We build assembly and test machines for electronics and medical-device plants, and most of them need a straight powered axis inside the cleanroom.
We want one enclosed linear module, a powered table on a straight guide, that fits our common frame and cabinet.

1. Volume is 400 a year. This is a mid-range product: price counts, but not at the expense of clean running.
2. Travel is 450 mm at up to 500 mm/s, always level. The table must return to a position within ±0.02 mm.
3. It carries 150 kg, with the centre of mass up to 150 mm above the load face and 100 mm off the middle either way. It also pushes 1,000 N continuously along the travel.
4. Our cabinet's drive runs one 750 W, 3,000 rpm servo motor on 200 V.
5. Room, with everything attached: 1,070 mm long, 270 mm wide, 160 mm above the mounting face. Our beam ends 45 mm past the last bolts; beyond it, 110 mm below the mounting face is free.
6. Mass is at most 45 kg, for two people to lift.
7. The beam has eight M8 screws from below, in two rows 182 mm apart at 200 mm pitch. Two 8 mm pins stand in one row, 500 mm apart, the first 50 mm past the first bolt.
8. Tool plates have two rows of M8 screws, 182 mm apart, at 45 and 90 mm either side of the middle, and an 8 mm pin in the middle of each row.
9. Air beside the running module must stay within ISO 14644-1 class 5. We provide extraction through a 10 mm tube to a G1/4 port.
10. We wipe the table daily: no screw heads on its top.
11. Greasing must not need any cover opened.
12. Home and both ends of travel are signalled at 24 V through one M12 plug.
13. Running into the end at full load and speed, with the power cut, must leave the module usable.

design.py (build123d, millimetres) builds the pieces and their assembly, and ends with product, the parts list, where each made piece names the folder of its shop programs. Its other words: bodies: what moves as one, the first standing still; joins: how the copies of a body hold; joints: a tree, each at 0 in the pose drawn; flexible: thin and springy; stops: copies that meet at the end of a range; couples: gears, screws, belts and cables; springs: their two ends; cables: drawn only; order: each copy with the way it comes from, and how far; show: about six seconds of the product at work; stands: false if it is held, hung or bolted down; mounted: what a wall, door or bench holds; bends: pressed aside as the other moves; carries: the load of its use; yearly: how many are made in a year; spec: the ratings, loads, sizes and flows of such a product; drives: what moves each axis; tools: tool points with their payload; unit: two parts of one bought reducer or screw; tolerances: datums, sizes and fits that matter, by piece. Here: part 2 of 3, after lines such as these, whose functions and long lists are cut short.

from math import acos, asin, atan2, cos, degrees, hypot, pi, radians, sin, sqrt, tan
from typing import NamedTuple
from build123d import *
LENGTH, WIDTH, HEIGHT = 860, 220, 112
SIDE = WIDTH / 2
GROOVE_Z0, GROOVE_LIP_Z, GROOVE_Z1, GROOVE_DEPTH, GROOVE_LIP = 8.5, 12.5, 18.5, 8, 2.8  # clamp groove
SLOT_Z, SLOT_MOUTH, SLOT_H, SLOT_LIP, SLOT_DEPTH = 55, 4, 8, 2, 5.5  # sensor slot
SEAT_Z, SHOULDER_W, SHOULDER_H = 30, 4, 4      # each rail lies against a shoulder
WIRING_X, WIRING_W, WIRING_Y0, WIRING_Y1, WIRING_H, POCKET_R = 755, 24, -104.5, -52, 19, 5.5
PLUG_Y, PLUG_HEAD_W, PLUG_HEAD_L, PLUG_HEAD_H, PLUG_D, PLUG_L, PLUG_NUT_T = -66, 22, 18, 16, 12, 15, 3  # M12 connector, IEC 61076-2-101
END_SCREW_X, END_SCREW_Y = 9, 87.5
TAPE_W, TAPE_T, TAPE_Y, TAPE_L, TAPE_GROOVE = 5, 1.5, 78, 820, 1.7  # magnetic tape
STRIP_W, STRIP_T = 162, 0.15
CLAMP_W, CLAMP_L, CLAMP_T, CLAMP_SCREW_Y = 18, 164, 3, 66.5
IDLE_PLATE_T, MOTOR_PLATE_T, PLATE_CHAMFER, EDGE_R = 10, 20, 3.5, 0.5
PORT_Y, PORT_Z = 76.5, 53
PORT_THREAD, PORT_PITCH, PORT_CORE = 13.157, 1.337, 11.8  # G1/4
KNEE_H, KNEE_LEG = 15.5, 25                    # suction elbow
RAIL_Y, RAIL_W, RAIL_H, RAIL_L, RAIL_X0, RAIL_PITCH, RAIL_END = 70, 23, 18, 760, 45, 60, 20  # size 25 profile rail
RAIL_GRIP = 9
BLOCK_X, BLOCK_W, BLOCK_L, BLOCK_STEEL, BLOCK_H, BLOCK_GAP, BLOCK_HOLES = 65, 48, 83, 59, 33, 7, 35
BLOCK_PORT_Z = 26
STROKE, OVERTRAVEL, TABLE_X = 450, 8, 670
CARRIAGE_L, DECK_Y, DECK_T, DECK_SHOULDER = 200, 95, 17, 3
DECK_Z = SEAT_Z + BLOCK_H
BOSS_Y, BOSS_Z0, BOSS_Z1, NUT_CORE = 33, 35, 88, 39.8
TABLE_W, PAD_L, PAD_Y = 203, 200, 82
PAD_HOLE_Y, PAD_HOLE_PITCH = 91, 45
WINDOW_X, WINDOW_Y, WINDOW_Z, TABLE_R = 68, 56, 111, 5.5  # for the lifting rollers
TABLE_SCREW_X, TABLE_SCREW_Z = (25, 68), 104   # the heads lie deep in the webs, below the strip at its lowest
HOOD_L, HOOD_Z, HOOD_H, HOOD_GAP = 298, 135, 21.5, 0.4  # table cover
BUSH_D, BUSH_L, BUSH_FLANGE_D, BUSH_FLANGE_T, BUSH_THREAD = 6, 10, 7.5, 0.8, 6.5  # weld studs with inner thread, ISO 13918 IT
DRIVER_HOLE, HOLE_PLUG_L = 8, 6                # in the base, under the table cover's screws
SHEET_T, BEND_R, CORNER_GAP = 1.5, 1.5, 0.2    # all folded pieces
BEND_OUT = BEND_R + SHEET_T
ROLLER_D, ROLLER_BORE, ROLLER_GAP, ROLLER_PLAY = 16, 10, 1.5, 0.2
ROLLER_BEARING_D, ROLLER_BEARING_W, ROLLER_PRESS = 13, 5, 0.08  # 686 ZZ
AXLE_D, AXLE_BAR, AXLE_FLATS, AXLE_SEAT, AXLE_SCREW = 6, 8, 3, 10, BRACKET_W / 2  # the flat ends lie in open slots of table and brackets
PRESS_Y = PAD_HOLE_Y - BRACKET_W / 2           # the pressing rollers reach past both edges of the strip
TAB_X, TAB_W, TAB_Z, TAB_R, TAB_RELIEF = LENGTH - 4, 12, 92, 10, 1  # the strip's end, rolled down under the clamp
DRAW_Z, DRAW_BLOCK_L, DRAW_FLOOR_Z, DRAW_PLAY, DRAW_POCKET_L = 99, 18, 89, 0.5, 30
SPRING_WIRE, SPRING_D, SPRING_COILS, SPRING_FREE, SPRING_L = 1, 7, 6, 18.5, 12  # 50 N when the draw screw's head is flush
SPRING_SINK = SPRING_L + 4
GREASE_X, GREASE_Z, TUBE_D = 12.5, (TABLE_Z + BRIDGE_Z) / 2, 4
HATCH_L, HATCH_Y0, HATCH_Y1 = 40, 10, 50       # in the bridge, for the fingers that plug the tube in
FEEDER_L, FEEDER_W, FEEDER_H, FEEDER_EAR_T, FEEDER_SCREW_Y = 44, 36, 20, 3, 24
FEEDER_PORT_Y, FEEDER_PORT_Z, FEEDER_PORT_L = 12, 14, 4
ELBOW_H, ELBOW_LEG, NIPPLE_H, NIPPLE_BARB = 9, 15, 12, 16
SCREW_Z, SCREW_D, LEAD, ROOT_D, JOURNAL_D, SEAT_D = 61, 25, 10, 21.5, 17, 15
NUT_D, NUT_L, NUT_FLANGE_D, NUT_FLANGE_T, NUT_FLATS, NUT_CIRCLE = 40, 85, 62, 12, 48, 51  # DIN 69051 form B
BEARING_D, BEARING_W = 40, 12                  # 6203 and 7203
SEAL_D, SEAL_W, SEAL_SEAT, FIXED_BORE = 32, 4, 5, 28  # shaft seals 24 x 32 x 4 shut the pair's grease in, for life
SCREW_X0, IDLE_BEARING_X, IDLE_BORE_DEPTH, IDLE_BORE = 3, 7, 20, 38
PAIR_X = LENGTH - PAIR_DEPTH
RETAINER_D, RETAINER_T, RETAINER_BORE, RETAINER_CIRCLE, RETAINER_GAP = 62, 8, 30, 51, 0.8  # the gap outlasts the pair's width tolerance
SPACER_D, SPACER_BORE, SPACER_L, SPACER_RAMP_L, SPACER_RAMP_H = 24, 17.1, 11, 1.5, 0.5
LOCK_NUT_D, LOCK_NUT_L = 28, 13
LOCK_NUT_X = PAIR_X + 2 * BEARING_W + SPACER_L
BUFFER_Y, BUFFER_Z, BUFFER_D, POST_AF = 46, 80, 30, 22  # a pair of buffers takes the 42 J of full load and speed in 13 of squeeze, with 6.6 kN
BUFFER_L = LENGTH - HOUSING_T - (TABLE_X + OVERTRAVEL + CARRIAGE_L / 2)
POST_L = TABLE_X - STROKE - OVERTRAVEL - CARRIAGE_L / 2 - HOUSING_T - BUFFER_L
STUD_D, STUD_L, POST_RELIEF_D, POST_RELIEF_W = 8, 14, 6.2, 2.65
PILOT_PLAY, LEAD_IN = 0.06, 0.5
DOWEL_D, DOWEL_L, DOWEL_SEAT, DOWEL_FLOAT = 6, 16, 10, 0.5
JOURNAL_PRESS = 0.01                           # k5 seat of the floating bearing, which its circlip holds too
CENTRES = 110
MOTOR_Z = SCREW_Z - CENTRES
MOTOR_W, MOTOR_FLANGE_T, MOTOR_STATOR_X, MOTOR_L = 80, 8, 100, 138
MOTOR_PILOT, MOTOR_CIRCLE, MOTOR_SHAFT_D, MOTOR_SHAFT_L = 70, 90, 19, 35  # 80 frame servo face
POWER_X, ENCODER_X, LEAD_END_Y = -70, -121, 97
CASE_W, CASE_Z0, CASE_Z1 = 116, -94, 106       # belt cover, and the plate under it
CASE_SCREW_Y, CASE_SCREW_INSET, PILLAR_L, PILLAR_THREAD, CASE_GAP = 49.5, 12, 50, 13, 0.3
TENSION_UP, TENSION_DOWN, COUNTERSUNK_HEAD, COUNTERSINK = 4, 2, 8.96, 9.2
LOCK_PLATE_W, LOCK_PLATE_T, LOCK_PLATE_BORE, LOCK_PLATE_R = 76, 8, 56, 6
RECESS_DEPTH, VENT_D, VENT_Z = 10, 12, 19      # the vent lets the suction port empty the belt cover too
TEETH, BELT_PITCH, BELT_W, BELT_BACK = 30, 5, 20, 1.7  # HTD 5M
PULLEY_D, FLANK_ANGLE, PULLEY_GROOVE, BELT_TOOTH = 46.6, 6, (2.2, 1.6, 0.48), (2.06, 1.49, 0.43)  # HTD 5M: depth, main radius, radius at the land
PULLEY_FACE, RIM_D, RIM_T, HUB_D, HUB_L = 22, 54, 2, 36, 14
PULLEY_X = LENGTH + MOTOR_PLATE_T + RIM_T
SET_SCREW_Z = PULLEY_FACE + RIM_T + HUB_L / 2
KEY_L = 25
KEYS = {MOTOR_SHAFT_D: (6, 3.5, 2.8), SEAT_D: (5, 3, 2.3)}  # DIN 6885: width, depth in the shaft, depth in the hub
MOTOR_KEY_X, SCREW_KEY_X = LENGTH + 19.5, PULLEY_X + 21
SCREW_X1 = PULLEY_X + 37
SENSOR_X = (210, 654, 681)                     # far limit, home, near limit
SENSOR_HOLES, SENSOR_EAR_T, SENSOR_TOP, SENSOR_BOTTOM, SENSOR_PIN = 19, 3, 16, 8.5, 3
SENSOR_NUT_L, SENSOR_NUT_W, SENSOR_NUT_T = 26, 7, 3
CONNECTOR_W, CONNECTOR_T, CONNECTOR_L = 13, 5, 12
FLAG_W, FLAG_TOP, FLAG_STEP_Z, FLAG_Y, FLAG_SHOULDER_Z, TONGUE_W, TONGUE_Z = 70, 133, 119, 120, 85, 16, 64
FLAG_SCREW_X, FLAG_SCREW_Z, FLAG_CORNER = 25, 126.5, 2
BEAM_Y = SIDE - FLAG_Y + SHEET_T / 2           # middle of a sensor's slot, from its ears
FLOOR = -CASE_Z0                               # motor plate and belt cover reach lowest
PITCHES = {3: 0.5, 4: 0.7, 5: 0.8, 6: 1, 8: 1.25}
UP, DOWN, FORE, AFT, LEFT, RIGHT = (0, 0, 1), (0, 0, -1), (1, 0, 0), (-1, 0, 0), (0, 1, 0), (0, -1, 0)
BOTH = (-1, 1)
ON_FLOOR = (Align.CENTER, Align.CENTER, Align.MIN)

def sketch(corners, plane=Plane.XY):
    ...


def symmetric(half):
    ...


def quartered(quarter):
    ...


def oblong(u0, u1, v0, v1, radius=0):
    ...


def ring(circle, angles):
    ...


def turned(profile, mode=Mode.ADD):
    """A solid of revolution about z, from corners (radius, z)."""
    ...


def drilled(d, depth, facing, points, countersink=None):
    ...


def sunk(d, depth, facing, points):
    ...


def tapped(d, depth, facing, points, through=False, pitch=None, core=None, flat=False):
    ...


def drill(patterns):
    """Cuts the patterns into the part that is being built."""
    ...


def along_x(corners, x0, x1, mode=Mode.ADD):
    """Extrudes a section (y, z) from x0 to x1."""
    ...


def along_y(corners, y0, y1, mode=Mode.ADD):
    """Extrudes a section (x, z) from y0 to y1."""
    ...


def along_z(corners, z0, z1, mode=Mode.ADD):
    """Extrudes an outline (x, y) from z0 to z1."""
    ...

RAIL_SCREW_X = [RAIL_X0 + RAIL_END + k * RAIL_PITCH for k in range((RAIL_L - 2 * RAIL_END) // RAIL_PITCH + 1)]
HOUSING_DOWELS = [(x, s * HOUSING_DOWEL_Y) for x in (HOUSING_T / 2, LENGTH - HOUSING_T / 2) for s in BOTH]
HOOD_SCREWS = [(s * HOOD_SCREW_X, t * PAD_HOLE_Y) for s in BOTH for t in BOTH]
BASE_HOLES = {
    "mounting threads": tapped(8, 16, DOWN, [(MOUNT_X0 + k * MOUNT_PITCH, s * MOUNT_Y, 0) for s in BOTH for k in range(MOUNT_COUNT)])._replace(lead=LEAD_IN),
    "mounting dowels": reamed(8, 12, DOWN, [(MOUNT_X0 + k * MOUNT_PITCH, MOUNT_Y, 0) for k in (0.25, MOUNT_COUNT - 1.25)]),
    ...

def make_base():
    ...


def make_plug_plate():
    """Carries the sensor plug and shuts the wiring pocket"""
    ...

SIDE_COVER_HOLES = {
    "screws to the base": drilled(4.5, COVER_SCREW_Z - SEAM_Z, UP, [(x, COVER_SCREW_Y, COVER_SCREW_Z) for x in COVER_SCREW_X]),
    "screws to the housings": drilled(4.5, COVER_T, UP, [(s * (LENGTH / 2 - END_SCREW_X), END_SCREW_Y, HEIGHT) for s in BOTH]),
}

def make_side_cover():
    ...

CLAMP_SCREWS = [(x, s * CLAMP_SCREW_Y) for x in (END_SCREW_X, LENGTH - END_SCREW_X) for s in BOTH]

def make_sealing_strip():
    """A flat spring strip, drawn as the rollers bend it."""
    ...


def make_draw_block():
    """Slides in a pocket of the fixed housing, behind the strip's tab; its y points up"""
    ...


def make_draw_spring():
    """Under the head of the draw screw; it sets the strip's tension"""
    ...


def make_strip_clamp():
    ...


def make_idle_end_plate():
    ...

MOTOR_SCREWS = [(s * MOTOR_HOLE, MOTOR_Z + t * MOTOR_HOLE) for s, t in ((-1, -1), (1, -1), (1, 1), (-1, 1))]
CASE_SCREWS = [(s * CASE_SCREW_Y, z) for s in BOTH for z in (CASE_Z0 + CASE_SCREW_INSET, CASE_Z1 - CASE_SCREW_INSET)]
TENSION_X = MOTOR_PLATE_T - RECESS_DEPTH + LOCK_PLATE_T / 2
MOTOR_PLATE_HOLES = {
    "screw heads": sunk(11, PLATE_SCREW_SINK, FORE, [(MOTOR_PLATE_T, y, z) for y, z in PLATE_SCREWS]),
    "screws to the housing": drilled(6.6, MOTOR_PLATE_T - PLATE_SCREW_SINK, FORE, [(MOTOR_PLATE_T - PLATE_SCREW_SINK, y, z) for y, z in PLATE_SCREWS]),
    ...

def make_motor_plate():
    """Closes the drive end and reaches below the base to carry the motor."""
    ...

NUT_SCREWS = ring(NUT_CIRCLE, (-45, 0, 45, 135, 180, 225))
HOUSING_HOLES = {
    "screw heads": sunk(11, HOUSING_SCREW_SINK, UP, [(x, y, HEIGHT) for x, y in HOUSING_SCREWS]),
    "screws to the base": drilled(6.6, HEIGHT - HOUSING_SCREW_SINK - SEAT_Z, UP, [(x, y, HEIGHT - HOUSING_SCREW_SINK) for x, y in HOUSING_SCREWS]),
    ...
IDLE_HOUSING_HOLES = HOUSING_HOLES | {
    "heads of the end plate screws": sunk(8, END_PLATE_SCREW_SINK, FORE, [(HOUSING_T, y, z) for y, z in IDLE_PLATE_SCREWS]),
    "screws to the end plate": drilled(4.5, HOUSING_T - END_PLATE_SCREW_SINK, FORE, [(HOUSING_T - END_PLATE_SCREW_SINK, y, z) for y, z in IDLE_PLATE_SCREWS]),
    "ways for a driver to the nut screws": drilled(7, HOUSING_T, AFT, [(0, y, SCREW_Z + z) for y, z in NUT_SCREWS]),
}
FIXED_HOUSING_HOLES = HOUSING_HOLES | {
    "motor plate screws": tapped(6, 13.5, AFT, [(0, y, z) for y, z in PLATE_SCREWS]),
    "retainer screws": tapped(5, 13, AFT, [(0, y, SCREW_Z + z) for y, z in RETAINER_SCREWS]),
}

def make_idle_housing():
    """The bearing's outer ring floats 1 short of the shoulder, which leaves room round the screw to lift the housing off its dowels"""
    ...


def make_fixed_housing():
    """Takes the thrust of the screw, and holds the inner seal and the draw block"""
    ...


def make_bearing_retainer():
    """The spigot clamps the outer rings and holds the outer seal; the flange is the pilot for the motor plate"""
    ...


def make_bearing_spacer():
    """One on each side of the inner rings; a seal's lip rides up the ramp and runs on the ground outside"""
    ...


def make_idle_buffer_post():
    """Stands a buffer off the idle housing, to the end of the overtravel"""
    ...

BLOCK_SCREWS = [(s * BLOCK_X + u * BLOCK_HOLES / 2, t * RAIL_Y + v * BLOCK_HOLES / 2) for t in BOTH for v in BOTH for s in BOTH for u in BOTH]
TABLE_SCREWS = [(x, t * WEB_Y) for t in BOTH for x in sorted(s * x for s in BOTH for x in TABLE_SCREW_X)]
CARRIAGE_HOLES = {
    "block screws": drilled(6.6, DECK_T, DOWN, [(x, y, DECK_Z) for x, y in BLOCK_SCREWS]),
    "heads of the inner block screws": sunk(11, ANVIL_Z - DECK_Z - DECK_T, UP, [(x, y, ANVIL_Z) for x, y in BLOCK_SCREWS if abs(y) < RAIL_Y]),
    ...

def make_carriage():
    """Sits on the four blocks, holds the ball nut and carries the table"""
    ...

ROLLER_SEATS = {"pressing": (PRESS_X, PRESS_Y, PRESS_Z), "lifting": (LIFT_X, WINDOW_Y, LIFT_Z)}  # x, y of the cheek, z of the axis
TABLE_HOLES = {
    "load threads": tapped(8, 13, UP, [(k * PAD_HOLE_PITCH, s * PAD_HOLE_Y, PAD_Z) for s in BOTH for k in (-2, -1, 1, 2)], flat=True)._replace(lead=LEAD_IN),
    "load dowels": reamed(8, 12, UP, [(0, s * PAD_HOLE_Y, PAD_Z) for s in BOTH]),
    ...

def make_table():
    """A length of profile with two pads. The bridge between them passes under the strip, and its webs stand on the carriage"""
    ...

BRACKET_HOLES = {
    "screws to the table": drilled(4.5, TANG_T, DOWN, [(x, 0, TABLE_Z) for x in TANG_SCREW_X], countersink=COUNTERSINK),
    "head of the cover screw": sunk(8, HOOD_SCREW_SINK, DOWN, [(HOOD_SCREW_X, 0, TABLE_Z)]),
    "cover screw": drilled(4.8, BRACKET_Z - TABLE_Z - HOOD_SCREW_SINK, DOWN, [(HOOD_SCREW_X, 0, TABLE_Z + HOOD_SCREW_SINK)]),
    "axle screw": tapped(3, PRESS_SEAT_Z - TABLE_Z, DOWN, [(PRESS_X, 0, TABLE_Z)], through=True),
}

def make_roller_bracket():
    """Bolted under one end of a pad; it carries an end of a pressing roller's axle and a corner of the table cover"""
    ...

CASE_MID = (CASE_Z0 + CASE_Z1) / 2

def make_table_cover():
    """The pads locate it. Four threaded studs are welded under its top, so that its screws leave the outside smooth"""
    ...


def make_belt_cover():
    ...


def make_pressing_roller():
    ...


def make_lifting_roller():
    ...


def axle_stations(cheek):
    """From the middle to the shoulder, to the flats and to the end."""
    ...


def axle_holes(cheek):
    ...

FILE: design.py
def axle(cheek):
    """Its shoulders are shut in between the roller's bearings, so that all goes into the table as one"""
    (shoulder, flats, end), r = axle_stations(cheek), AXLE_D / 2
    half = [(end, 0), (end, r - LEAD_IN), (end - LEAD_IN, r), (shoulder, r), (shoulder, AXLE_BAR / 2)]
    with BuildPart() as rod:
        turned([(r, z) for z, r in symmetric(half)])
        for s in BOTH:
            for t in BOTH:
                along_y(oblong(t * AXLE_FLATS / 2, t * AXLE_D, s * flats, s * end), -AXLE_D, AXLE_D, Mode.SUBTRACT)
        drill(axle_holes(cheek))
    return rod.part


def make_pressing_axle():
    return axle(PRESS_Y)


def make_lifting_axle():
    return axle(WINDOW_Y)


FLAG_OUTLINE = symmetric([(TONGUE_W / 2, TONGUE_Z, FLAG_CORNER), (TONGUE_W / 2, FLAG_SHOULDER_Z, FLAG_CORNER), (FLAG_W / 2, FLAG_SHOULDER_Z, FLAG_CORNER), (FLAG_W / 2, FLAG_TOP, FLAG_CORNER)])


def make_sensor_flag():
    """y = 0 is the face that lies on the table's side."""
    reach = FLAG_Y - TABLE_W / 2
    with BuildPart() as flag:
        along_x([(0, FLAG_TOP), (-SHEET_T, FLAG_TOP), (-SHEET_T, FLAG_STEP_Z, BEND_R), (-reach, FLAG_STEP_Z, BEND_OUT), (-reach, TONGUE_Z),
                 (SHEET_T - reach, TONGUE_Z), (SHEET_T - reach, FLAG_STEP_Z - SHEET_T, BEND_R), (0, FLAG_STEP_Z - SHEET_T, BEND_OUT)], -FLAG_W / 2, FLAG_W / 2)
        along_y(FLAG_OUTLINE, -reach, 0, Mode.INTERSECT)
        with Locations(Plane.XZ), Locations(*((s * FLAG_SCREW_X, FLAG_SCREW_Z) for s in BOTH)):
            Hole(4.5 / 2)
    return flag.part


SENSOR_NUT_OUTLINE = oblong(-SENSOR_NUT_L / 2, SENSOR_NUT_L / 2, -SENSOR_NUT_W / 2, SENSOR_NUT_W / 2, 1)
SENSOR_NUT_HOLES = {"sensor screws": tapped(3, SENSOR_NUT_T, UP, [(s * SENSOR_HOLES / 2, 0, SENSOR_NUT_T) for s in BOTH], through=True)}


def make_sensor_nut():
    with BuildPart() as nut:
        along_z(SENSOR_NUT_OUTLINE, 0, SENSOR_NUT_T)
        drill(SENSOR_NUT_HOLES)
    return nut.part


# ================================================================ belt stage
LOCK_PLATE_OUTLINE = oblong(-LOCK_PLATE_W / 2, LOCK_PLATE_W / 2, -LOCK_PLATE_W / 2, LOCK_PLATE_W / 2, LOCK_PLATE_R)
LOCK_PLATE_HOLES = {
    "motor screws": tapped(6, LOCK_PLATE_T, UP, [(z - MOTOR_Z, y, LOCK_PLATE_T) for y, z in MOTOR_SCREWS], through=True),
    "tension screw": tapped(4, (LOCK_PLATE_W - LOCK_PLATE_BORE) / 2 + 0.1, AFT, [(-LOCK_PLATE_W / 2, 0, LOCK_PLATE_T / 2)], through=True),
}


def make_locking_plate():
    with BuildPart() as plate:
        along_z(LOCK_PLATE_OUTLINE, 0, LOCK_PLATE_T)
        Hole(LOCK_PLATE_BORE / 2)
        drill(LOCK_PLATE_HOLES)
    return plate.part


# ================================================================ bought parts, to catalogue sizes
PULLEY_L = PULLEY_FACE + RIM_T + HUB_L
TOOTH_ANGLES = [90 + k * 360 / TEETH for k in range(TEETH)]


def tooth(x, angle, depth, radius, land_radius):
    """The corners of a pulley's groove, or of a belt's tooth, on a wheel about (x, 0): its flanks are rounded where they meet, and into the land."""
    flank, way = radians(FLANK_ANGLE), complex(cos(radians(angle)), sin(radians(angle)))
    apex = PULLEY_D / 2 - depth + radius - radius / sin(flank)
    length = sqrt((PULLEY_D / 2) ** 2 - (apex * sin(flank)) ** 2) - apex * cos(flank)
    points = [x + way * (apex + abs(s) * length * complex(cos(flank), s * sin(flank))) for s in (-1, 0, 1)]
    return [(p.real, p.imag, r) for p, r in zip(points, (land_radius, radius, land_radius))]


def pulley_holes(shaft):
    """One set screw on the key, one square to it."""
    depth = (HUB_D - shaft) / 2 + 0.5
    return {name: tapped(5, depth, way, [(way[0] * HUB_D / 2, way[1] * HUB_D / 2, SET_SCREW_Z)], through=True) for name, way in (("on the key", FORE), ("on the shaft", LEFT))}


def pulley(shaft):
    """Teeth from z = 0, then the flange and the hub. The two pulleys face opposite ways and guide the belt between them."""
    key_w, _, key_depth = KEYS[shaft]
    with BuildPart() as wheel:
        along_z([corner for angle in TOOTH_ANGLES for corner in tooth(0, angle, *PULLEY_GROOVE)], 0, PULLEY_FACE)
        turned([(0, PULLEY_FACE), (RIM_D / 2, PULLEY_FACE), (RIM_D / 2, PULLEY_FACE + RIM_T), (HUB_D / 2, PULLEY_FACE + RIM_T), (HUB_D / 2, PULLEY_L - LEAD_IN), (HUB_D / 2 - LEAD_IN, PULLEY_L), (0, PULLEY_L)])
        turned([(0, 0), (shaft / 2 + LEAD_IN, 0), (shaft / 2, LEAD_IN), (shaft / 2, PULLEY_L - LEAD_IN), (shaft / 2 + LEAD_IN, PULLEY_L), (0, PULLEY_L)], Mode.SUBTRACT)
        along_z(oblong(0, shaft / 2 + key_depth, -key_w / 2, key_w / 2), 0, PULLEY_L, Mode.SUBTRACT)
        drill(pulley_holes(shaft))
    return wheel.part


def make_motor_pulley():
    return pulley(MOTOR_SHAFT_D)


def make_screw_pulley():
    return pulley(SEAT_D)


def make_belt():
    """370-5M; x points from the motor to the screw."""
    wrap = TOOTH_ANGLES[:TEETH // 2 + 1]
    half = [(0, angle) for angle in wrap] + [(x, wrap[-1]) for x in range(BELT_PITCH, CENTRES, BELT_PITCH)]
    places = half + [(CENTRES - x, angle + 180) for x, angle in half]
    with BuildPart() as belt:
        with BuildSketch(), Locations((CENTRES / 2, 0)):
            SlotCenterToCenter(CENTRES, PULLEY_D + 2 * BELT_BACK)
        extrude(amount=BELT_W)
        along_z([corner for place in places for corner in tooth(*place, *BELT_TOOTH)], 0, BELT_W, Mode.SUBTRACT)
    return belt.part


def key_outline(shaft, middle=0):
    w = KEYS[shaft][0]
    return oblong(-w / 2, w / 2, middle - KEY_L / 2, middle + KEY_L / 2, w / 2)


def make_key(shaft):
    """Lies along z on a shaft about z, toward +x."""
    w, depth, _ = KEYS[shaft]
    with BuildPart() as key:
        along_x(key_outline(shaft), shaft / 2 - depth, shaft / 2 - depth + w)
    return key.part


def make_ball_screw():
    """25 x 10 with machined ends; z is the module's x. Its ball track and the nut's are left plain"""
    groove, collar, shoulder = IDLE_BEARING_X - 1.1, 6, PAIR_X - SPACER_L
    steps = [(JOURNAL_D, SCREW_X0 + LEAD_IN, groove), (16.2, groove, IDLE_BEARING_X), (JOURNAL_D + JOURNAL_PRESS, IDLE_BEARING_X, IDLE_BEARING_X + BEARING_W),
             (ROOT_D, IDLE_BEARING_X + BEARING_W, IDLE_BEARING_X + BEARING_W + collar), (SCREW_D, IDLE_BEARING_X + BEARING_W + collar, shoulder - collar), (ROOT_D, shoulder - collar, shoulder),
             (JOURNAL_D, shoulder, PULLEY_X), (SEAT_D - 0.02, PULLEY_X, SCREW_X1 - LEAD_IN)]
    with BuildPart() as screw:
        turned([(0, SCREW_X0), (JOURNAL_D / 2 - LEAD_IN, SCREW_X0), *((d / 2, z) for d, *ends in steps for z in ends), (SEAT_D / 2 - LEAD_IN, SCREW_X1), (0, SCREW_X1)])
        along_x(key_outline(SEAT_D, SCREW_KEY_X), SEAT_D / 2 - KEYS[SEAT_D][1], SEAT_D, Mode.SUBTRACT)
    return screw.part


NUT_HOLES = {"grease port": sunk(6, 7, FORE, [(NUT_FLATS / 2, 0, -NUT_FLANGE_T / 2)])}


def make_ball_nut():
    with BuildPart() as nut:
        body, end = (NUT_D - 0.03) / 2, NUT_L - NUT_FLANGE_T
        turned([(SCREW_D / 2 + 0.05, -NUT_FLANGE_T), (NUT_FLANGE_D / 2, -NUT_FLANGE_T), (NUT_FLANGE_D / 2, 0), (body, 0), (body, end - 1), (body - 1, end), (SCREW_D / 2 + 0.05, end)])
        Box(NUT_FLATS, NUT_FLANGE_D, 2 * NUT_L, mode=Mode.INTERSECT)
        with Locations(*((z, y) for y, z in NUT_SCREWS)):
            Hole(6.6 / 2)
        drill(NUT_HOLES)
    return nut.part


def rail_section(play=0):
    w, top = RAIL_W / 2 + play, RAIL_H + play
    return symmetric([(w - 1, 0), (w, 1), (w, 5), (w - 3, 8), (w - 3, 11), (w, 14), (w, top - 1.5), (w - 1.5, top)])


def make_rail():
    holes = [(x - RAIL_X0, 0, RAIL_H) for x in RAIL_SCREW_X]
    with BuildPart() as rail:
        along_x(rail_section(), 0, RAIL_L)
        drill({"heads": sunk(11, RAIL_H - RAIL_GRIP, UP, holes), "screws": drilled(7, RAIL_H, UP, holes)})
    return rail.part


BLOCK_PATTERNS = {
    "screws": sunk(6, 9, UP, [(u * BLOCK_HOLES / 2, v * BLOCK_HOLES / 2, BLOCK_H) for u in BOTH for v in BOTH]),
    "grease port": sunk(6, 7, FORE, [(BLOCK_L / 2, 0, BLOCK_PORT_Z)]),
}


def make_guide_block():
    with BuildPart() as block:
        along_x(symmetric([(BLOCK_W / 2, BLOCK_GAP), (BLOCK_W / 2, BLOCK_H - 0.6), (BLOCK_W / 2 - 0.6, BLOCK_H)]), -BLOCK_STEEL / 2, BLOCK_STEEL / 2)
        along_x(oblong(0.5 - BLOCK_W / 2, BLOCK_W / 2 - 0.5, BLOCK_GAP, BLOCK_H - 1, 2), -BLOCK_L / 2, BLOCK_L / 2)  # end caps
        along_x(rail_section(play=0.04), -BLOCK_L / 2, BLOCK_L / 2, Mode.SUBTRACT)
        drill(BLOCK_PATTERNS)
    return block.part


def hexagon(across_flats, z0, z1, mode=Mode.ADD):
    along_z(ring(across_flats / cos(pi / 6), range(0, 360, 60)), z0, z1, mode)


def make_grease_nipple():
    """DIN 71412 C, with a barb for the tube; its head points toward +x."""
    with BuildPart() as nipple:
        turned([(0, -NIPPLE_BARB), (1.2, -NIPPLE_BARB), (1.5, 2 - NIPPLE_BARB), (1.5, -8), (3, -8), (3, 0), (4, 0), (4, NIPPLE_H + 4, 1), (0, NIPPLE_H + 4)])
        hexagon(9, 0, 4)
        revolve(sketch([(0, 0), (13.5, 0), (13.5, 2), (11, 3.25), (9.5, 2.2), (7, 2.2), (5.5, 3), (0, 3)], Plane.XY.offset(NIPPLE_H)), Axis((0, 0, NIPPLE_H), FORE))
    return nipple.part


def make_grease_elbow():
    """Swivel push-in elbow; z points out of the port, and the tube leaves toward +x."""
    with BuildPart() as elbow:
        turned([(0, -5), (3, -5), (3, 0), (4.5, 0), (4.5, ELBOW_H + 5, 0.5), (0, ELBOW_H + 5)])
        hexagon(10, 0, 4)
        with Locations(Plane((0, 0, ELBOW_H), z_dir=FORE)):
            Cylinder(4, ELBOW_LEG, align=ON_FLOOR)
        drill({"tube": sunk(TUBE_D, 10, FORE, [(ELBOW_LEG, 0, ELBOW_H)])})
    return elbow.part


def make_grease_distributor():
    """Its pistons share each stroke of the gun among five outlets; they are left out"""
    ports = [((GREASE_X, FEEDER_W / 2), LEFT), ((-FEEDER_L / 2, 0), AFT), *(((s * FEEDER_L / 2, t * FEEDER_PORT_Y), (s, 0, 0)) for s in BOTH for t in BOTH)]
    with BuildPart() as feeder:
        along_z(oblong(-FEEDER_L / 2, FEEDER_L / 2, -FEEDER_W / 2, FEEDER_W / 2, 1), 0, FEEDER_H)
        along_z(oblong(-6, 6, -FEEDER_SCREW_Y - 5, FEEDER_SCREW_Y + 5, 2), 0, FEEDER_EAR_T)
        with Locations(*((0, s * FEEDER_SCREW_Y) for s in BOTH)):
            Hole(4.5 / 2)
        with Locations(*(Plane((x, y, FEEDER_PORT_Z), z_dir=way) for (x, y), way in ports)):  # push-in collars
            Cylinder(4, FEEDER_PORT_L, align=ON_FLOOR)
            Cylinder(TUBE_D / 2, FEEDER_PORT_L, align=ON_FLOOR, mode=Mode.SUBTRACT)
    return feeder.part


def make_shaft_seal():
    """Its back lies on z = 0, and its lip points toward the bearings."""
    rim, lip = SEAL_D / 2 + 0.05, SPACER_D / 2 - 0.15
    with BuildPart() as seal:
        turned([(lip + 0.8, 0), (rim - 0.4, 0), (rim, 0.6), (rim, SEAL_W), (rim - 1, SEAL_W), (rim - 1, 1), (lip + 1.6, 1), (lip + 0.9, SEAL_W - 0.4), (lip, SEAL_W - 1)])
    return seal.part


def make_ring(bore_d, outside, width):
    """A bearing ring; balls, cage and shields are left out"""
    with BuildPart() as race:
        turned(oblong(bore_d / 2, outside / 2, 0, width))
    return race.part


def make_lock_nut():
    with BuildPart() as nut:
        turned([(JOURNAL_D / 2, 0), (SPACER_D / 2, 0), (LOCK_NUT_D / 2, 1), (LOCK_NUT_D / 2, LOCK_NUT_L), (JOURNAL_D / 2, LOCK_NUT_L)])
        with PolarLocations(LOCK_NUT_D / 2, 4, start_angle=45):  # slots for a hook spanner
            Box(4, 4, LOCK_NUT_L, align=ON_FLOOR, mode=Mode.SUBTRACT)
        drill({"set screw": drilled(4, LOCK_NUT_D / 2, FORE, [(LOCK_NUT_D / 2, 0, LOCK_NUT_L / 2)])})
    return nut.part


def make_circlip():
    """DIN 471 17 x 1"""
    with BuildPart() as clip:
        with BuildSketch():
            with Locations((-0.5, 0)):
                Circle(10)
            with Locations(*((9.7, s * 2.9) for s in BOTH)):
                Circle(2.2)
                Circle(0.85, mode=Mode.SUBTRACT)
            Circle(16.2 / 2, mode=Mode.SUBTRACT)
            with Locations((10, 0)):
                Rectangle(8, 1.6, mode=Mode.SUBTRACT)
        extrude(amount=1)
    return clip.part


def make_buffer():
    with BuildPart() as buffer:
        turned([(0, -STUD_L), (STUD_D / 2, -STUD_L), (STUD_D / 2, 0), (BUFFER_D / 2, 0), (BUFFER_D / 2, BUFFER_L, 3), (0, BUFFER_L)])
    return buffer.part


def make_magnetic_tape():
    with BuildPart() as tape:
        Box(TAPE_L, TAPE_W - 0.2, TAPE_T, align=ON_FLOOR)
    return tape.part


def make_weld_stud():
    """Its flange is welded to the sheet at z = 0."""
    with BuildPart() as stud:
        turned([(0, 0), (BUSH_FLANGE_D / 2, 0), (BUSH_FLANGE_D / 2, BUSH_FLANGE_T), (BUSH_D / 2, BUSH_FLANGE_T), (BUSH_D / 2, BUSH_L), (0, BUSH_L)])
        drill({"thread": sunk(4, BUSH_THREAD, UP, [(0, 0, BUSH_L)])})
    return stud.part


def make_hole_plug():
    """A rubber cup, pushed in below the face; its hollow takes the hook that draws it out."""
    rim = DRIVER_HOLE / 2 + 0.15
    with BuildPart() as plug:
        turned([(rim - 1.5, 0), (rim, 0), (rim, HOLE_PLUG_L - 1.5), (rim - 0.8, HOLE_PLUG_L), (0, HOLE_PLUG_L), (0, HOLE_PLUG_L - 2), (rim - 1.5, HOLE_PLUG_L - 2)])
    return plug.part


def make_hex_spacer():
    with BuildPart() as spacer:
        hexagon(7, 0, PILLAR_L)
        turned(oblong(0, 2, -8, 0))
        drill({"thread": sunk(4, PILLAR_THREAD, UP, [(0, 0, PILLAR_L)])})
    return spacer.part


def make_elbow():
    """Push-in elbow for a 10 tube; z points out of the plate, and the tube leaves toward -x."""
    with BuildPart() as elbow:
        turned([(0, -8), (PORT_THREAD / 2, -8), (PORT_THREAD / 2, 0), (7, 0), (7, 5.5), (7.8, 5.5), (7.8, KNEE_H + 7.8, 7.8), (0, KNEE_H + 7.8)])  # stem and round knee
        hexagon(17, 0, 4.5)
        with Locations(Plane((0, 0, KNEE_H), z_dir=AFT)):
            Cylinder(8.2, KNEE_LEG - 1.5, align=ON_FLOOR)
            Cylinder(7.5, KNEE_LEG, align=ON_FLOOR)  # release collar
        drill({"stem": sunk(8.5, 8 + KNEE_H + 4.5, DOWN, [(0, 0, -8)]), "leg": sunk(8, KNEE_LEG, AFT, [(-KNEE_LEG, 0, KNEE_H)]), "tube": sunk(10, 15, AFT, [(-KNEE_LEG, 0, KNEE_H)])})
    return elbow.part


def sensor_pins(mode):
    """Four pins, and beside them the peg that keys the connector."""
    with Locations((0, BEAM_Y, -SENSOR_BOTTOM - SENSOR_PIN)):
        with GridLocations(0, 2.54, 1, 4):
            Box(0.8, 1.2, SENSOR_PIN, align=ON_FLOOR, mode=mode)
        with Locations((1.3, 5.3)):
            Cylinder(0.5, SENSOR_PIN, align=ON_FLOOR, mode=mode)


def make_sensor():
    """Slotted photo sensor; its ears lie on y = 0, with the screws at z = 0."""
    half = [(6.7, -SENSOR_BOTTOM), (6.7, SENSOR_TOP), (3.3, SENSOR_TOP), (2.5, SENSOR_TOP - 0.8), (2.5, SENSOR_TOP - 9)]
    with BuildPart() as sensor:
        along_x([(BEAM_Y + y, z) for y, z in symmetric(half)], -3.2, 3.2)
        for s in BOTH:  # the seam under the fork, and the narrower foot
            along_y(oblong(s * 2.9, s * 3.2, 4.2, 5), BEAM_Y - 6.7, BEAM_Y + 6.7, Mode.SUBTRACT)
            along_y(oblong(s * CONNECTOR_T / 2, s * 3.2, -SENSOR_BOTTOM, 3 - SENSOR_BOTTOM), BEAM_Y - 6.7, BEAM_Y + 6.7, Mode.SUBTRACT)
        along_y(oblong(-SENSOR_NUT_L / 2, SENSOR_NUT_L / 2, -3.5, 3.5, 3), -SENSOR_EAR_T, 0)
        with Locations(Plane.XZ), Locations(*((s * SENSOR_HOLES / 2, 0) for s in BOTH)):
            Hole(3.4 / 2)
        sensor_pins(Mode.ADD)
    return sensor.part


def make_sensor_connector():
    """Ends a lead of the sensor harness; it has the origin of its sensor."""
    with BuildPart() as connector:
        along_z(oblong(-CONNECTOR_T / 2, CONNECTOR_T / 2, BEAM_Y - CONNECTOR_W / 2, BEAM_Y + CONNECTOR_W / 2, 0.5), -SENSOR_BOTTOM - CONNECTOR_L, -SENSOR_BOTTOM)
        sensor_pins(Mode.SUBTRACT)
    return connector.part


def make_sensor_plug():
    """M12 panel plug, eight poles, keyed. It comes with the three leads joined and potted in its head, which lies on the plate at z = 0."""
    floor = 8 - PLUG_L
    with BuildPart() as plug:
        along_z(oblong(-PLUG_HEAD_W / 2, PLUG_HEAD_W / 2, -PLUG_HEAD_L / 2, PLUG_HEAD_L / 2, 2), 0, PLUG_HEAD_H)
        turned([(0, floor), (4, floor), (4, -PLUG_L), (PLUG_D / 2, -PLUG_L), (PLUG_D / 2, 0), (0, 0)])
        along_z(oblong(3, 4.5, -0.75, 0.75), -PLUG_L, floor)
        with Locations((0, 0, floor - 6)), PolarLocations(2.4, 8, start_angle=22.5):
            Cylinder(0.4, 6, align=ON_FLOOR)
    return plug.part


def make_plug_nut():
    with BuildPart() as nut:
        hexagon(17, 0, PLUG_NUT_T)
        Hole(PLUG_D / 2)
    return nut.part


MOTOR_SECTION = quartered([(MOTOR_W / 2, 25.5), (29.5, 25.5), (21, MOTOR_W / 2)])
ROTOR_D, ROTOR_Z0, ROTOR_Z1 = 42, -84, -24


def make_motor_flange():
    """All parts of the motor: z is the shaft, out of the mounting face; the leads leave toward -y."""
    with BuildPart() as flange:
        along_z(oblong(-MOTOR_W / 2, MOTOR_W / 2, -MOTOR_W / 2, MOTOR_W / 2, 6), -MOTOR_FLANGE_T, 0)
        turned([(0, 0), (MOTOR_PILOT / 2, 0), (MOTOR_PILOT / 2, 2.5), (MOTOR_PILOT / 2 - LEAD_IN, 3), (0, 3)])
        Hole(10.03)
        with PolarLocations(MOTOR_CIRCLE / 2, 4, start_angle=45):
            Hole(6.6 / 2)
    return flange.part


def make_motor_stator():
    with BuildPart() as stator:
        along_z(MOTOR_SECTION, -MOTOR_STATOR_X, -MOTOR_FLANGE_T)
        chamfer(stator.edges().group_by(Axis.Z)[0], 1)
        Hole(10.03)
        with Locations((0, 0, ROTOR_Z0 - 4)):
            Cylinder(ROTOR_D / 2 + 0.5, ROTOR_Z1 - ROTOR_Z0 + 8, align=ON_FLOOR, mode=Mode.SUBTRACT)
        along_y(oblong(-9, 9, POWER_X - 10, POWER_X + 10, 2), -MOTOR_W / 2 - 4, -MOTOR_W / 2)  # outlet of the power lead, its gland and its screws
        with Locations(Plane((0, -MOTOR_W / 2, POWER_X), x_dir=FORE, z_dir=RIGHT)):
            Cylinder(4.5, 20, align=ON_FLOOR)
            Cylinder(5.5, 9, align=ON_FLOOR)
            with GridLocations(13, 15, 2, 2):
                Cylinder(1.5, 5, align=ON_FLOOR)
    return stator.part


def make_motor_encoder():
    with BuildPart() as encoder:
        along_z(MOTOR_SECTION, -MOTOR_L, -MOTOR_STATOR_X)
        chamfer(encoder.edges().group_by(Axis.Z)[0], 2)
        chamfer(encoder.edges().group_by(Axis.Z)[-1], 1)
        with Locations((0, 0, -MOTOR_STATOR_X - 20)):
            Cylinder(22, 20, align=ON_FLOOR, mode=Mode.SUBTRACT)
    return encoder.part


def make_encoder_outlet():
    with BuildPart() as outlet:
        along_y(oblong(-13, 13, ENCODER_X - 10, ENCODER_X + 10, 2), -MOTOR_W / 2 - 6.5, -MOTOR_W / 2)
    return outlet.part


def make_motor_rotor():
    disc = -MOTOR_STATOR_X - 10
    steps = [(36, disc - 2, disc), (20, disc, ROTOR_Z0), (ROTOR_D, ROTOR_Z0, ROTOR_Z1), (20, ROTOR_Z1, PULLEY_X + PULLEY_FACE - PULLEY_L - LENGTH)]
    steps.append((MOTOR_SHAFT_D - 0.02, steps[-1][2], MOTOR_SHAFT_L - LEAD_IN))
    with BuildPart() as rotor:
        turned([(0, disc - 2), *((d / 2, z) for d, *ends in steps for z in ends), (MOTOR_SHAFT_D / 2 - LEAD_IN, MOTOR_SHAFT_L), (0, MOTOR_SHAFT_L)])
        along_x(key_outline(MOTOR_SHAFT_D, MOTOR_KEY_X - LENGTH), MOTOR_SHAFT_D / 2 - KEYS[MOTOR_SHAFT_D][1], MOTOR_SHAFT_D, Mode.SUBTRACT)
    return rotor.part


def make_lead_plug(columns, rows):
    """A keyed plug with a latch, on 4.2 pitch; the lead enters at z = 0."""
    w, h = columns * 4.2 + 1.4, rows * 4.2 + 1.4
    with BuildPart() as plug:
        along_z(oblong(-w / 2, w / 2, -h / 2, h / 2, 0.8), 0, 22)
        along_z(oblong(-1.7, 1.7, h / 2, h / 2 + 2), 12, 20)
        with Locations((0, 0, 13)), GridLocations(4.2, 4.2, columns, rows):
            Box(3.4, 3.4, 9, align=ON_FLOOR, mode=Mode.SUBTRACT)
    return plug.part


HEADS = {3: (5.5, 2.5), 4: (7, 3), 5: (8.5, 4), 6: (10, 5)}  # ISO 4762: head, key


def shank(d, length):
    tip = min(0.12 * d, 0.6)
    return [(0, -length), (d / 2 - tip, -length), (d / 2, tip - length), (d / 2, 0)]


def make_cap_screw(d, length):
    head, key = HEADS[d]
    with BuildPart() as screw:
        turned([*shank(d, length), (head / 2, 0), (head / 2, 0.9 * d), (0.45 * head, d), (0, d)])
        hexagon(key, 0.45 * d, d, Mode.SUBTRACT)
    return screw.part


def make_button_screw(length):
    """ISO 7380 M4"""
    with BuildPart() as screw:
        turned([*shank(4, length), (3.8, 0), (3.8, 0.33), (3.2, 1.4, 3), (1.55, 2.2), (0, 2.2)])
        hexagon(2.5, 0.88, 2.2, Mode.SUBTRACT)
    return screw.part


def make_countersunk_screw(length):
    """ISO 10642 M4"""
    with BuildPart() as screw:
        turned([*shank(4, length)[:-1], (2, 2 - COUNTERSUNK_HEAD / 2), (COUNTERSUNK_HEAD / 2, 0), (0, 0)])
        hexagon(2.5, -1.76, 0, Mode.SUBTRACT)
    return screw.part


def make_set_screw(d, length):
    with BuildPart() as screw:
        turned([*shank(d, length), (0, 0)])
        hexagon(d / 2, -0.39 * length, 0, Mode.SUBTRACT)
    return screw.part


def make_dowel(d, length):
    with BuildPart() as pin:
        Cylinder(d / 2, length, align=ON_FLOOR)
        chamfer(pin.edges().filter_by(GeomType.CIRCLE), d / 10)
    return pin.part

# ================================================================ assembly
def spot(x, y, z):
    return [x, y, z + FLOOR]


def at(x, y, z, facing=UP, x_dir=None):
    """A piece's z points along `facing`; where that lies level, its x points up."""
    return Location(Plane(spot(x, y, z), x_dir=x_dir or (FORE if facing[2] else UP), z_dir=facing))


def holes_of(place, holes, out=0):
    """The places of what sits in a pattern, `out` above its mouths."""
    return [place * Location(Plane(Vector(point) + Vector(holes.facing) * out, z_dir=holes.facing)) for point in holes.points]


PLATE_X = LENGTH + MOTOR_PLATE_T
ROLLERS = [(TABLE_X + s * x, z, cheek) for x, cheek, z in ROLLER_SEATS.values() for s in BOTH]
ELBOW_X, NUT_PORT_X = BLOCK_X + BLOCK_L / 2 + ELBOW_H, -(CARRIAGE_L + NUT_FLANGE_T) / 2
POWER_END_Y = LEAD_END_Y - 12

if __name__ == "__main__":
    base_at, table_at, motor_at = at(0, 0, 0), at(TABLE_X, 0, 0), at(LENGTH, 0, MOTOR_Z, FORE)
    fixed_at, plate_at, nut_at = at(LENGTH, 0, 0, UP, AFT), at(LENGTH, 0, 0), at(TABLE_X - CARRIAGE_L / 2, 0, SCREW_Z, FORE)
    covers_at = [at(LENGTH / 2, 0, 0, UP, (s, 0, 0)) for s in BOTH]
    blocks_at = [at(TABLE_X + s * BLOCK_X, t * RAIL_Y, SEAT_Z, UP, (s, 0, 0)) for t in BOTH for s in BOTH]
    motor_pulley_at, screw_pulley_at = at(PULLEY_X + PULLEY_FACE, 0, MOTOR_Z, AFT), at(PULLEY_X, 0, SCREW_Z, FORE)
    brackets_at = [at(TABLE_X, t * PAD_HOLE_Y, 0, UP, (s, 0, 0)) for s in BOTH for t in BOTH]
    posts_at = holes_of(base_at, HOUSING_HOLES["buffers"])
    grease_ports = [at(TABLE_X + s * (ELBOW_X - ELBOW_H), t * RAIL_Y, SEAT_Z + BLOCK_PORT_Z, (s, 0, 0)) for t in BOTH for s in BOTH] + [at(TABLE_X + NUT_PORT_X, 0, SCREW_Z + NUT_FLATS / 2)]
    roller_bearings = [at(x, s * (cheek - ROLLER_GAP - ROLLER_BEARING_W), z, (0, s, 0)) for x, z, cheek in ROLLERS for s in BOTH]
    pair = [at(PAIR_X + k * BEARING_W, 0, SCREW_Z, FORE) for k in range(2)]

    def set_screws(place, shaft):
        w, depth, _ = KEYS[shaft]
        return [holes_of(place, holes, tip + 6 - HUB_D / 2)[0] for holes, tip in zip(pulley_holes(shaft).values(), (shaft / 2 - depth + w, shaft / 2 - 0.01))]

    side_cover, tape, clamp, rail, block, elbow = make_side_cover(), make_magnetic_tape(), make_strip_clamp(), make_rail(), make_guide_block(), make_grease_elbow()
    inner_17, outer_40 = make_ring(JOURNAL_D, 24.4, BEARING_W), make_ring(24.9, BEARING_D, BEARING_W)
    inner_6, outer_13 = make_ring(AXLE_D, 8.2, ROLLER_BEARING_W), make_ring(8.6, ROLLER_BEARING_D, ROLLER_BEARING_W)
    post, buffer, spacer, seal = make_idle_buffer_post(), make_buffer(), make_bearing_spacer(), make_shaft_seal()
    bracket, stud, hole_plug = make_roller_bracket(), make_weld_stud(), make_hole_plug()
    pressing_roller, lifting_roller, pressing_axle, lifting_axle = make_pressing_roller(), make_lifting_roller(), make_pressing_axle(), make_lifting_axle()
    pillar, sensor, connector, sensor_nut, dowel = make_hex_spacer(), make_sensor(), make_sensor_connector(), make_sensor_nut(), make_dowel(DOWEL_D, DOWEL_L)
    m3x8, m4x10, m4x40, m5x20 = (make_cap_screw(*size) for size in ((3, 8), (4, 10), (4, 40), (5, 20)))
    m6x20, m6x25, m6x90 = (make_cap_screw(6, length) for length in (20, 25, 90))
    button, countersunk, grub = make_button_screw(12), make_countersunk_screw(12), make_set_screw(5, 6)

    assembly = Compound(children=[
        base_at * make_base(),  # Base-1
        *[at(TABLE_X + x, y, LEAD_IN) * hole_plug for x, y in HOOD_SCREWS],  # Hole plug
        *[place * side_cover for place in covers_at],  # Side cover
        *[at(LENGTH / 2, s * TAPE_Y, HEIGHT - TAPE_GROOVE) * tape for s in BOTH],  # Magnetic tape
        *[p * m4x40 for place in covers_at for p in holes_of(place, SIDE_COVER_HOLES["screws to the base"])],  # Side cover screw
        *[p * button for place in covers_at for p in holes_of(place, SIDE_COVER_HOLES["screws to the housings"])],  # Cover end screw
        at(0, 0, HEIGHT) * make_sealing_strip(),  # Sealing strip-1
        *[at(x, 0, HEIGHT + STRIP_T) * clamp for x in (END_SCREW_X, LENGTH - END_SCREW_X)],  # Strip clamp
        *[at(x, y, HEIGHT + STRIP_T + CLAMP_T) * button for x, y in CLAMP_SCREWS],  # Clamp screw
        at(TAB_X, TAB_W / 2, 0, RIGHT, FORE) * make_draw_block(),  # Draw block-1
        at(PLATE_X - SPRING_SINK, 0, DRAW_Z, FORE) * make_draw_spring(),  # Draw spring-1
        at(PLATE_X - SPRING_SINK + SPRING_L, 0, DRAW_Z, FORE) * make_cap_screw(4, 30),  # Draw screw-1
        base_at * make_idle_end_plate(),  # Idle end plate-1
        *[p * m4x40 for p in holes_of(base_at, IDLE_HOUSING_HOLES["screws to the end plate"])],  # End plate screw
        at(-IDLE_PLATE_T, PORT_Y, PORT_Z, AFT) * make_elbow(),  # Suction elbow-1
        plate_at * make_motor_plate(),  # Motor plate-1
        *[p * m6x25 for p in holes_of(plate_at, MOTOR_PLATE_HOLES["screws to the housing"])],  # Motor plate screw

        *[at(RAIL_X0, s * RAIL_Y, SEAT_Z) * rail for s in BOTH],  # Guide rail
        *[p * m6x20 for p in holes_of(base_at, BASE_HOLES["rail screws"], RAIL_GRIP)],  # Rail screw
        *[place * block for place in blocks_at],  # Guide block
        *[place * elbow for place in grease_ports],  # Grease elbow
        at(TABLE_X, 0, BOSS_Z1) * make_grease_distributor(),  # Grease distributor-1
        *[p * m4x10 for p in holes_of(table_at, CARRIAGE_HOLES["distributor screws"], FEEDER_EAR_T)],  # Distributor screw, thread lock
        at(TABLE_X + GREASE_X, TABLE_W / 2, GREASE_Z, LEFT, AFT) * make_grease_nipple(),  # Grease nipple-1

        base_at * make_idle_housing(),  # Idle housing-1
        fixed_at * make_fixed_housing(),  # Fixed housing-1
        *[p * m6x90 for place in (base_at, fixed_at) for p in holes_of(place, HOUSING_HOLES["screws to the base"])],  # Housing screw
        *[at(x, y, SEAT_Z - DOWEL_SEAT) * dowel for x, y in HOUSING_DOWELS],  # Housing dowel
        at(0, 0, SCREW_Z, FORE) * make_ball_screw(),  # Ball screw-1
        nut_at * make_ball_nut(),  # Ball nut-1
        *[p * m6x25 for p in holes_of(table_at, CARRIAGE_HOLES["nut screws"], NUT_FLANGE_T)],  # Ball nut screw
        *[place * inner_17 for place in pair],  # Fixed bearing inner ring
        *[place * outer_40 for place in pair],  # Fixed bearing outer ring
        at(LENGTH + RETAINER_GAP, 0, SCREW_Z, FORE) * make_bearing_retainer(),  # Bearing retainer-1
        *[p * m5x20 for p in holes_of(fixed_at, FIXED_HOUSING_HOLES["retainer screws"], RETAINER_GAP + RETAINER_T)],  # Retainer screw
        *[at(x - SPACER_L, 0, SCREW_Z, FORE) * spacer for x in (PAIR_X, LOCK_NUT_X)],  # Bearing spacer
        *[at(PAIR_X + BEARING_W + s * (BEARING_W + SEAL_SEAT), 0, SCREW_Z, (-s, 0, 0)) * seal for s in BOTH],  # Shaft seal
        at(LOCK_NUT_X, 0, SCREW_Z, FORE) * make_lock_nut(),  # Lock nut-1
        at(LOCK_NUT_X + LOCK_NUT_L / 2, 0, SCREW_Z + JOURNAL_D / 2 + 5) * make_set_screw(4, 5),  # Lock nut set screw-1
        at(IDLE_BEARING_X, 0, SCREW_Z, FORE) * inner_17,  # Floating bearing inner ring-1
        at(IDLE_BEARING_X, 0, SCREW_Z, FORE) * outer_40,  # Floating bearing outer ring-1
        at(IDLE_BEARING_X - 1, 0, SCREW_Z, FORE) * make_circlip(),  # Circlip-1
        *[place * post for place in posts_at],  # Idle buffer post
        *[place * buffer for place in holes_of(base_at, HOUSING_HOLES["buffers"], POST_L) + holes_of(fixed_at, HOUSING_HOLES["buffers"])],  # Buffer

        table_at * make_carriage(),  # Carriage-1
        *[at(TABLE_X + x, y, DECK_Z + DECK_T) * m6x25 for x, y in BLOCK_SCREWS],  # Block screw
        table_at * make_table(),  # Table-1
        *[at(TABLE_X + x, y, TABLE_SCREW_Z) * m6x20 for x, y in TABLE_SCREWS],  # Table screw
        *[p * dowel for p in holes_of(table_at, CARRIAGE_HOLES["table dowels"], -DOWEL_SEAT)],  # Table dowel
        *[place * bracket for place in brackets_at],  # Roller bracket
        *[p * countersunk for place in brackets_at for p in holes_of(place, BRACKET_HOLES["screws to the table"], (COUNTERSUNK_HEAD - COUNTERSINK) / 2)],  # Bracket screw, thread lock
        at(TABLE_X, 0, HOOD_Z) * make_table_cover(),  # Table cover-1
        *[at(TABLE_X + x, y, HOOD_Z - SHEET_T, DOWN) * stud for x, y in HOOD_SCREWS],  # Weld stud
        *[p * m4x10 for place in brackets_at for p in holes_of(place, BRACKET_HOLES["cover screw"])],  # Table cover screw, thread lock
        *[at(x, 0, z, LEFT) * pressing_roller for x, z, _ in ROLLERS[:2]],  # Pressing roller
        *[at(x, 0, z, LEFT) * lifting_roller for x, z, _ in ROLLERS[2:]],  # Lifting roller
        *[at(x, 0, z, LEFT) * pressing_axle for x, z, _ in ROLLERS[:2]],  # Pressing axle
        *[at(x, 0, z, LEFT) * lifting_axle for x, z, _ in ROLLERS[2:]],  # Lifting axle
        *[place * inner_6 for place in roller_bearings],  # Roller bearing inner ring
        *[place * outer_13 for place in roller_bearings],  # Roller bearing outer ring
        *[at(x, s * (cheek + AXLE_SCREW), z + AXLE_FLATS / 2) * m3x8 for x, z, cheek in ROLLERS for s in BOTH],  # Axle screw, thread lock
        at(TABLE_X, -TABLE_W / 2, 0) * make_sensor_flag(),  # Sensor flag-1
        *[p * m4x10 for p in holes_of(table_at, TABLE_HOLES["flag screws, right"], SHEET_T)],  # Flag screw, thread lock

        motor_at * make_motor_flange(),  # Motor flange-1
        motor_at * make_motor_stator(),  # Motor stator-1
        motor_at * make_motor_encoder(),  # Motor encoder-1
        motor_at * make_encoder_outlet(),  # Encoder outlet-1
        motor_at * make_motor_rotor(),  # Motor rotor-1
        at(LENGTH + POWER_X, POWER_END_Y, MOTOR_Z, LEFT) * make_lead_plug(2, 2),  # Power plug-1
        at(LENGTH + ENCODER_X, LEAD_END_Y, MOTOR_Z, LEFT) * make_lead_plug(3, 3),  # Encoder plug-1
        *[at(LENGTH - MOTOR_FLANGE_T, y, z, AFT) * m6x25 for y, z in MOTOR_SCREWS],  # Motor screw
        at(PLATE_X - RECESS_DEPTH, 0, MOTOR_Z, FORE) * make_locking_plate(),  # Locking plate-1
        at(LENGTH + TENSION_X, 0, CASE_Z0 + (COUNTERSINK - COUNTERSUNK_HEAD) / 2, DOWN) * make_countersunk_screw(16),  # Tension screw-1
        at(MOTOR_KEY_X, 0, MOTOR_Z, FORE) * make_key(MOTOR_SHAFT_D),  # Motor key-1
        at(SCREW_KEY_X, 0, SCREW_Z, FORE) * make_key(SEAT_D),  # Screw key-1
        motor_pulley_at * make_motor_pulley(),  # Motor pulley-1
        screw_pulley_at * make_screw_pulley(),  # Screw pulley-1
        *[p * grub for p in set_screws(motor_pulley_at, MOTOR_SHAFT_D) + set_screws(screw_pulley_at, SEAT_D)],  # Pulley set screw, thread lock
        at(PULLEY_X + (PULLEY_FACE - BELT_W) / 2, 0, MOTOR_Z, FORE) * make_belt(),  # Toothed belt-1
        *[at(PLATE_X, y, z, FORE) * pillar for y, z in CASE_SCREWS],  # Hex spacer
        at(PLATE_X + PILLAR_L + SHEET_T, 0, CASE_MID, FORE) * make_belt_cover(),  # Belt cover-1
        *[at(PLATE_X + PILLAR_L + SHEET_T, y, z, FORE) * button for y, z in CASE_SCREWS],  # Belt cover screw

        *[at(x, -SIDE, SLOT_Z) * sensor for x in SENSOR_X],  # Photo sensor
        *[at(x, SLOT_LIP - SIDE, SLOT_Z, LEFT, FORE) * sensor_nut for x in SENSOR_X],  # Sensor nut
        *[at(x + s * SENSOR_HOLES / 2, -SIDE - SENSOR_EAR_T, SLOT_Z, RIGHT) * m3x8 for x in SENSOR_X for s in BOTH],  # Sensor screw
        *[at(x, -SIDE, SLOT_Z) * connector for x in SENSOR_X],  # Sensor connector
        at(WIRING_X, 0, 0) * make_plug_plate(),  # Plug plate-1
        *[p * m4x10 for p in holes_of(base_at, BASE_HOLES["plug plate screws"], SHEET_T)],  # Plug plate screw
        at(WIRING_X, PLUG_Y, SHEET_T) * make_sensor_plug(),  # Sensor plug-1
        at(WIRING_X, PLUG_Y, -PLUG_NUT_T) * make_plug_nut(),  # Plug nut-1
    ])


# ================================================================ product
def copies(name, *numbers):
    """copies("Pin", 3): Pin-1 to Pin-3; copies("Pin", 2, 3): Pin-2 to Pin-3."""
    first, last = numbers if len(numbers) == 2 else (1, *numbers)
    return [f"{name}-{k}" for k in range(first, last + 1)]


def made(name, material, finish, **more):
    return {name: {"folder": name.lower().replace(" ", "_"), "material": material, "finish": finish, **more}}


def thread(d, start, end, male=False, pitch=None):
    return {"male": male, "d": d, "pitch": pitch or PITCHES[d], "from": list(start), "to": list(end)}


def threads_of(holes, pitch=None):
    return [thread(holes.d, point, Vector(point) - Vector(holes.facing) * holes.depth, pitch=pitch or holes.pitch) for point in holes.points]


def fit(point, d, position=0.05):
    return {"at": list(point), "d": d, "size": "H7", "position": position}


def put(what, way, travel):
    return {"put": [what] if isinstance(what, str) else what, "from": list(way), "travel": travel}


def roller_steps(k):
    """Roller, axle and bearings are put together aside, laid in their slots and screwed down."""
    kind, n = ("Pressing", k) if k < 3 else ("Lifting", k - 2)
    first, second = ([f"Roller bearing inner ring-{j}", f"Roller bearing outer ring-{j}"] for j in (2 * k - 1, 2 * k))
    return [
        {"group": f"roller {k}", "steps": [{"put": [f"{kind} roller-{n}"]}, put(first, RIGHT, 10), put(f"{kind} axle-{n}", LEFT, 180), put(second, LEFT, 20)]},
        put(f"@roller {k}", UP, 40), put(copies("Axle screw, thread lock", 2 * k - 1, 2 * k), UP, 30)]


def sensor_lead(k, x):
    """Down from the connector, into the clamp groove, along it and through the wiring pocket into the plug's head."""
    beam, lane, z = BEAM_Y - SIDE, GROOVE_DEPTH - SIDE - 2.6, GROOVE_Z0 + 1.5 + 2.7 * k
    mouth = (GROOVE_LIP_Z + GROOVE_Z1) / 2
    way = [((x, beam, SLOT_Z - SENSOR_BOTTOM - CONNECTOR_L), DOWN), ((x, beam, mouth + 11), DOWN), ((x + 7, -SIDE - 2, mouth), (0.7, 0.7, 0)),
           ((x + 22, lane, mouth), FORE), ((x + 42, lane, z), FORE), ((WIRING_X - 10, lane, z), FORE), ((WIRING_X, lane + 10, z), LEFT), ((WIRING_X, PLUG_Y - PLUG_HEAD_L / 2, z), LEFT)]
    return {"d": 2.5, "finish": "grey plastic", "through": [["frame", spot(*point), list(heading)] for point, heading in way]}


def grease_tubes():
    """From the nipple to the distributor, and from there to the nut and round the ends of the carriage to the blocks."""
    z, outlet, bend = BOSS_Z1 + FEEDER_PORT_Z, FEEDER_L / 2 + FEEDER_PORT_L, 3.5 * TUBE_D
    ways = [[((GREASE_X, TABLE_W / 2 - NIPPLE_BARB, GREASE_Z), RIGHT), ((GREASE_X, HATCH_Y1, GREASE_Z), RIGHT), ((GREASE_X, FEEDER_W / 2 + FEEDER_PORT_L, z), RIGHT)],
            [((-outlet, 0, z), AFT), ((NUT_PORT_X + ELBOW_LEG, 0, SCREW_Z + NUT_FLATS / 2 + ELBOW_H), AFT)],
            *([((s * outlet, t * FEEDER_PORT_Y, z), (s, 0, 0)), ((s * (ELBOW_X - 2 * bend), t * (RAIL_Y - 3 * bend), z), (s, 0, 0)), ((s * ELBOW_X, t * (RAIL_Y - bend), z), (0, t, 0)),
               ((s * ELBOW_X, t * RAIL_Y, z - bend), DOWN), ((s * ELBOW_X, t * RAIL_Y, SEAT_Z + BLOCK_PORT_Z + ELBOW_LEG), DOWN)] for s in BOTH for t in BOTH)]
    return [{"d": TUBE_D, "finish": "white plastic", "through": [["table", spot(TABLE_X + x, y, z), list(heading)] for (x, y, z), heading in way]} for way in ways]


def motor_lead(x, d, y0, y1):
    return {"d": d, "finish": "black rubber", "through": [["frame", spot(LENGTH + x, y, MOTOR_Z), list(LEFT)] for y in (y0, y1)]}


MOTOR = "AC servo motor 750 W 200 V, 80 frame, 2.4 N m, 3000 rpm, with 17 bit encoder, leads and plugs"
BALL_SCREW = "ball screw 25 x 10 C7 with flanged nut and machined ends"
PAIR_BEARING = "angular contact ball bearing 7203 B, 17 x 40 x 12, matched pair"
HARNESS = "sensor harness: potted M12 panel plug, 8 poles, A-coded, 30 V 2 A, with its nut and three leads with keyed connectors"
MOTOR_PARTS = ["Motor flange-1", "Motor stator-1", "Motor encoder-1", "Encoder outlet-1", "Motor rotor-1", "Power plug-1", "Encoder plug-1"]
ROLLER_NAMES = [*copies("Pressing roller", 2), *copies("Lifting roller", 2)]
AXLE_NAMES = [*copies("Pressing axle", 2), *copies("Lifting axle", 2)]
STANDARD = {
    "ISO4762 M3x8": ["Sensor screw", "Axle screw, thread lock"], "ISO4762 M4x10": ["Flag screw, thread lock", "Distributor screw, thread lock", "Table cover screw, thread lock", "Plug plate screw"],
    "ISO10642 M4x12": ["Bracket screw, thread lock"], "ISO10642 M4x16": ["Tension screw"],
    "ISO4762 M4x30": ["Draw screw"], "ISO4762 M4x40": ["Side cover screw", "End plate screw"], "ISO4762 M5x20": ["Retainer screw"],
    "ISO4762 M6x20": ["Rail screw", "Table screw"], "ISO4762 M6x25": ["Motor plate screw", "Ball nut screw", "Block screw", "Motor screw"], "ISO4762 M6x90": ["Housing screw"],
    "ISO7380 M4x12": ["Cover end screw", "Clamp screw", "Belt cover screw"], "ISO4026 M5x6": ["Pulley set screw, thread lock"], "ISO4026 M4x5": ["Lock nut set screw"],
    "ISO2338 6x16": ["Housing dowel", "Table dowel"],
    "BEARING 6203": ["Floating bearing inner ring", "Floating bearing outer ring"], "BEARING 686": ["Roller bearing inner ring", "Roller bearing outer ring"],
}
RATED_TORQUE, PEAK_TORQUE, RPM, EFFICIENCY, PAYLOAD = 2.4, 7.2, 3000, 0.85, 150
GENERAL = "ISO 2768-mK"
THRUST_PER_NM = 2 * pi * 1000 / LEAD * EFFICIENCY

product = {
    "name": "Cleanroom linear module, ball screw axis, 450 stroke",
    "yearly": 400,
    "pieces": {
        **made("Base", "aluminium 6063-T6", "anodised aluminium"),
        **made("Side cover", "aluminium 6063-T6", "#c2e9e9 anodised"),
        **made("Sealing strip", "stainless spring steel 301", "#960000 paint", flexible=True),  # rolled hard, which makes it magnetic
        **made("Strip clamp", "stainless steel 304", "stainless steel"),
        **made("Draw block", "mild steel S235", "zinc steel"),
        **made("Draw spring", "spring steel", "zinc steel"),
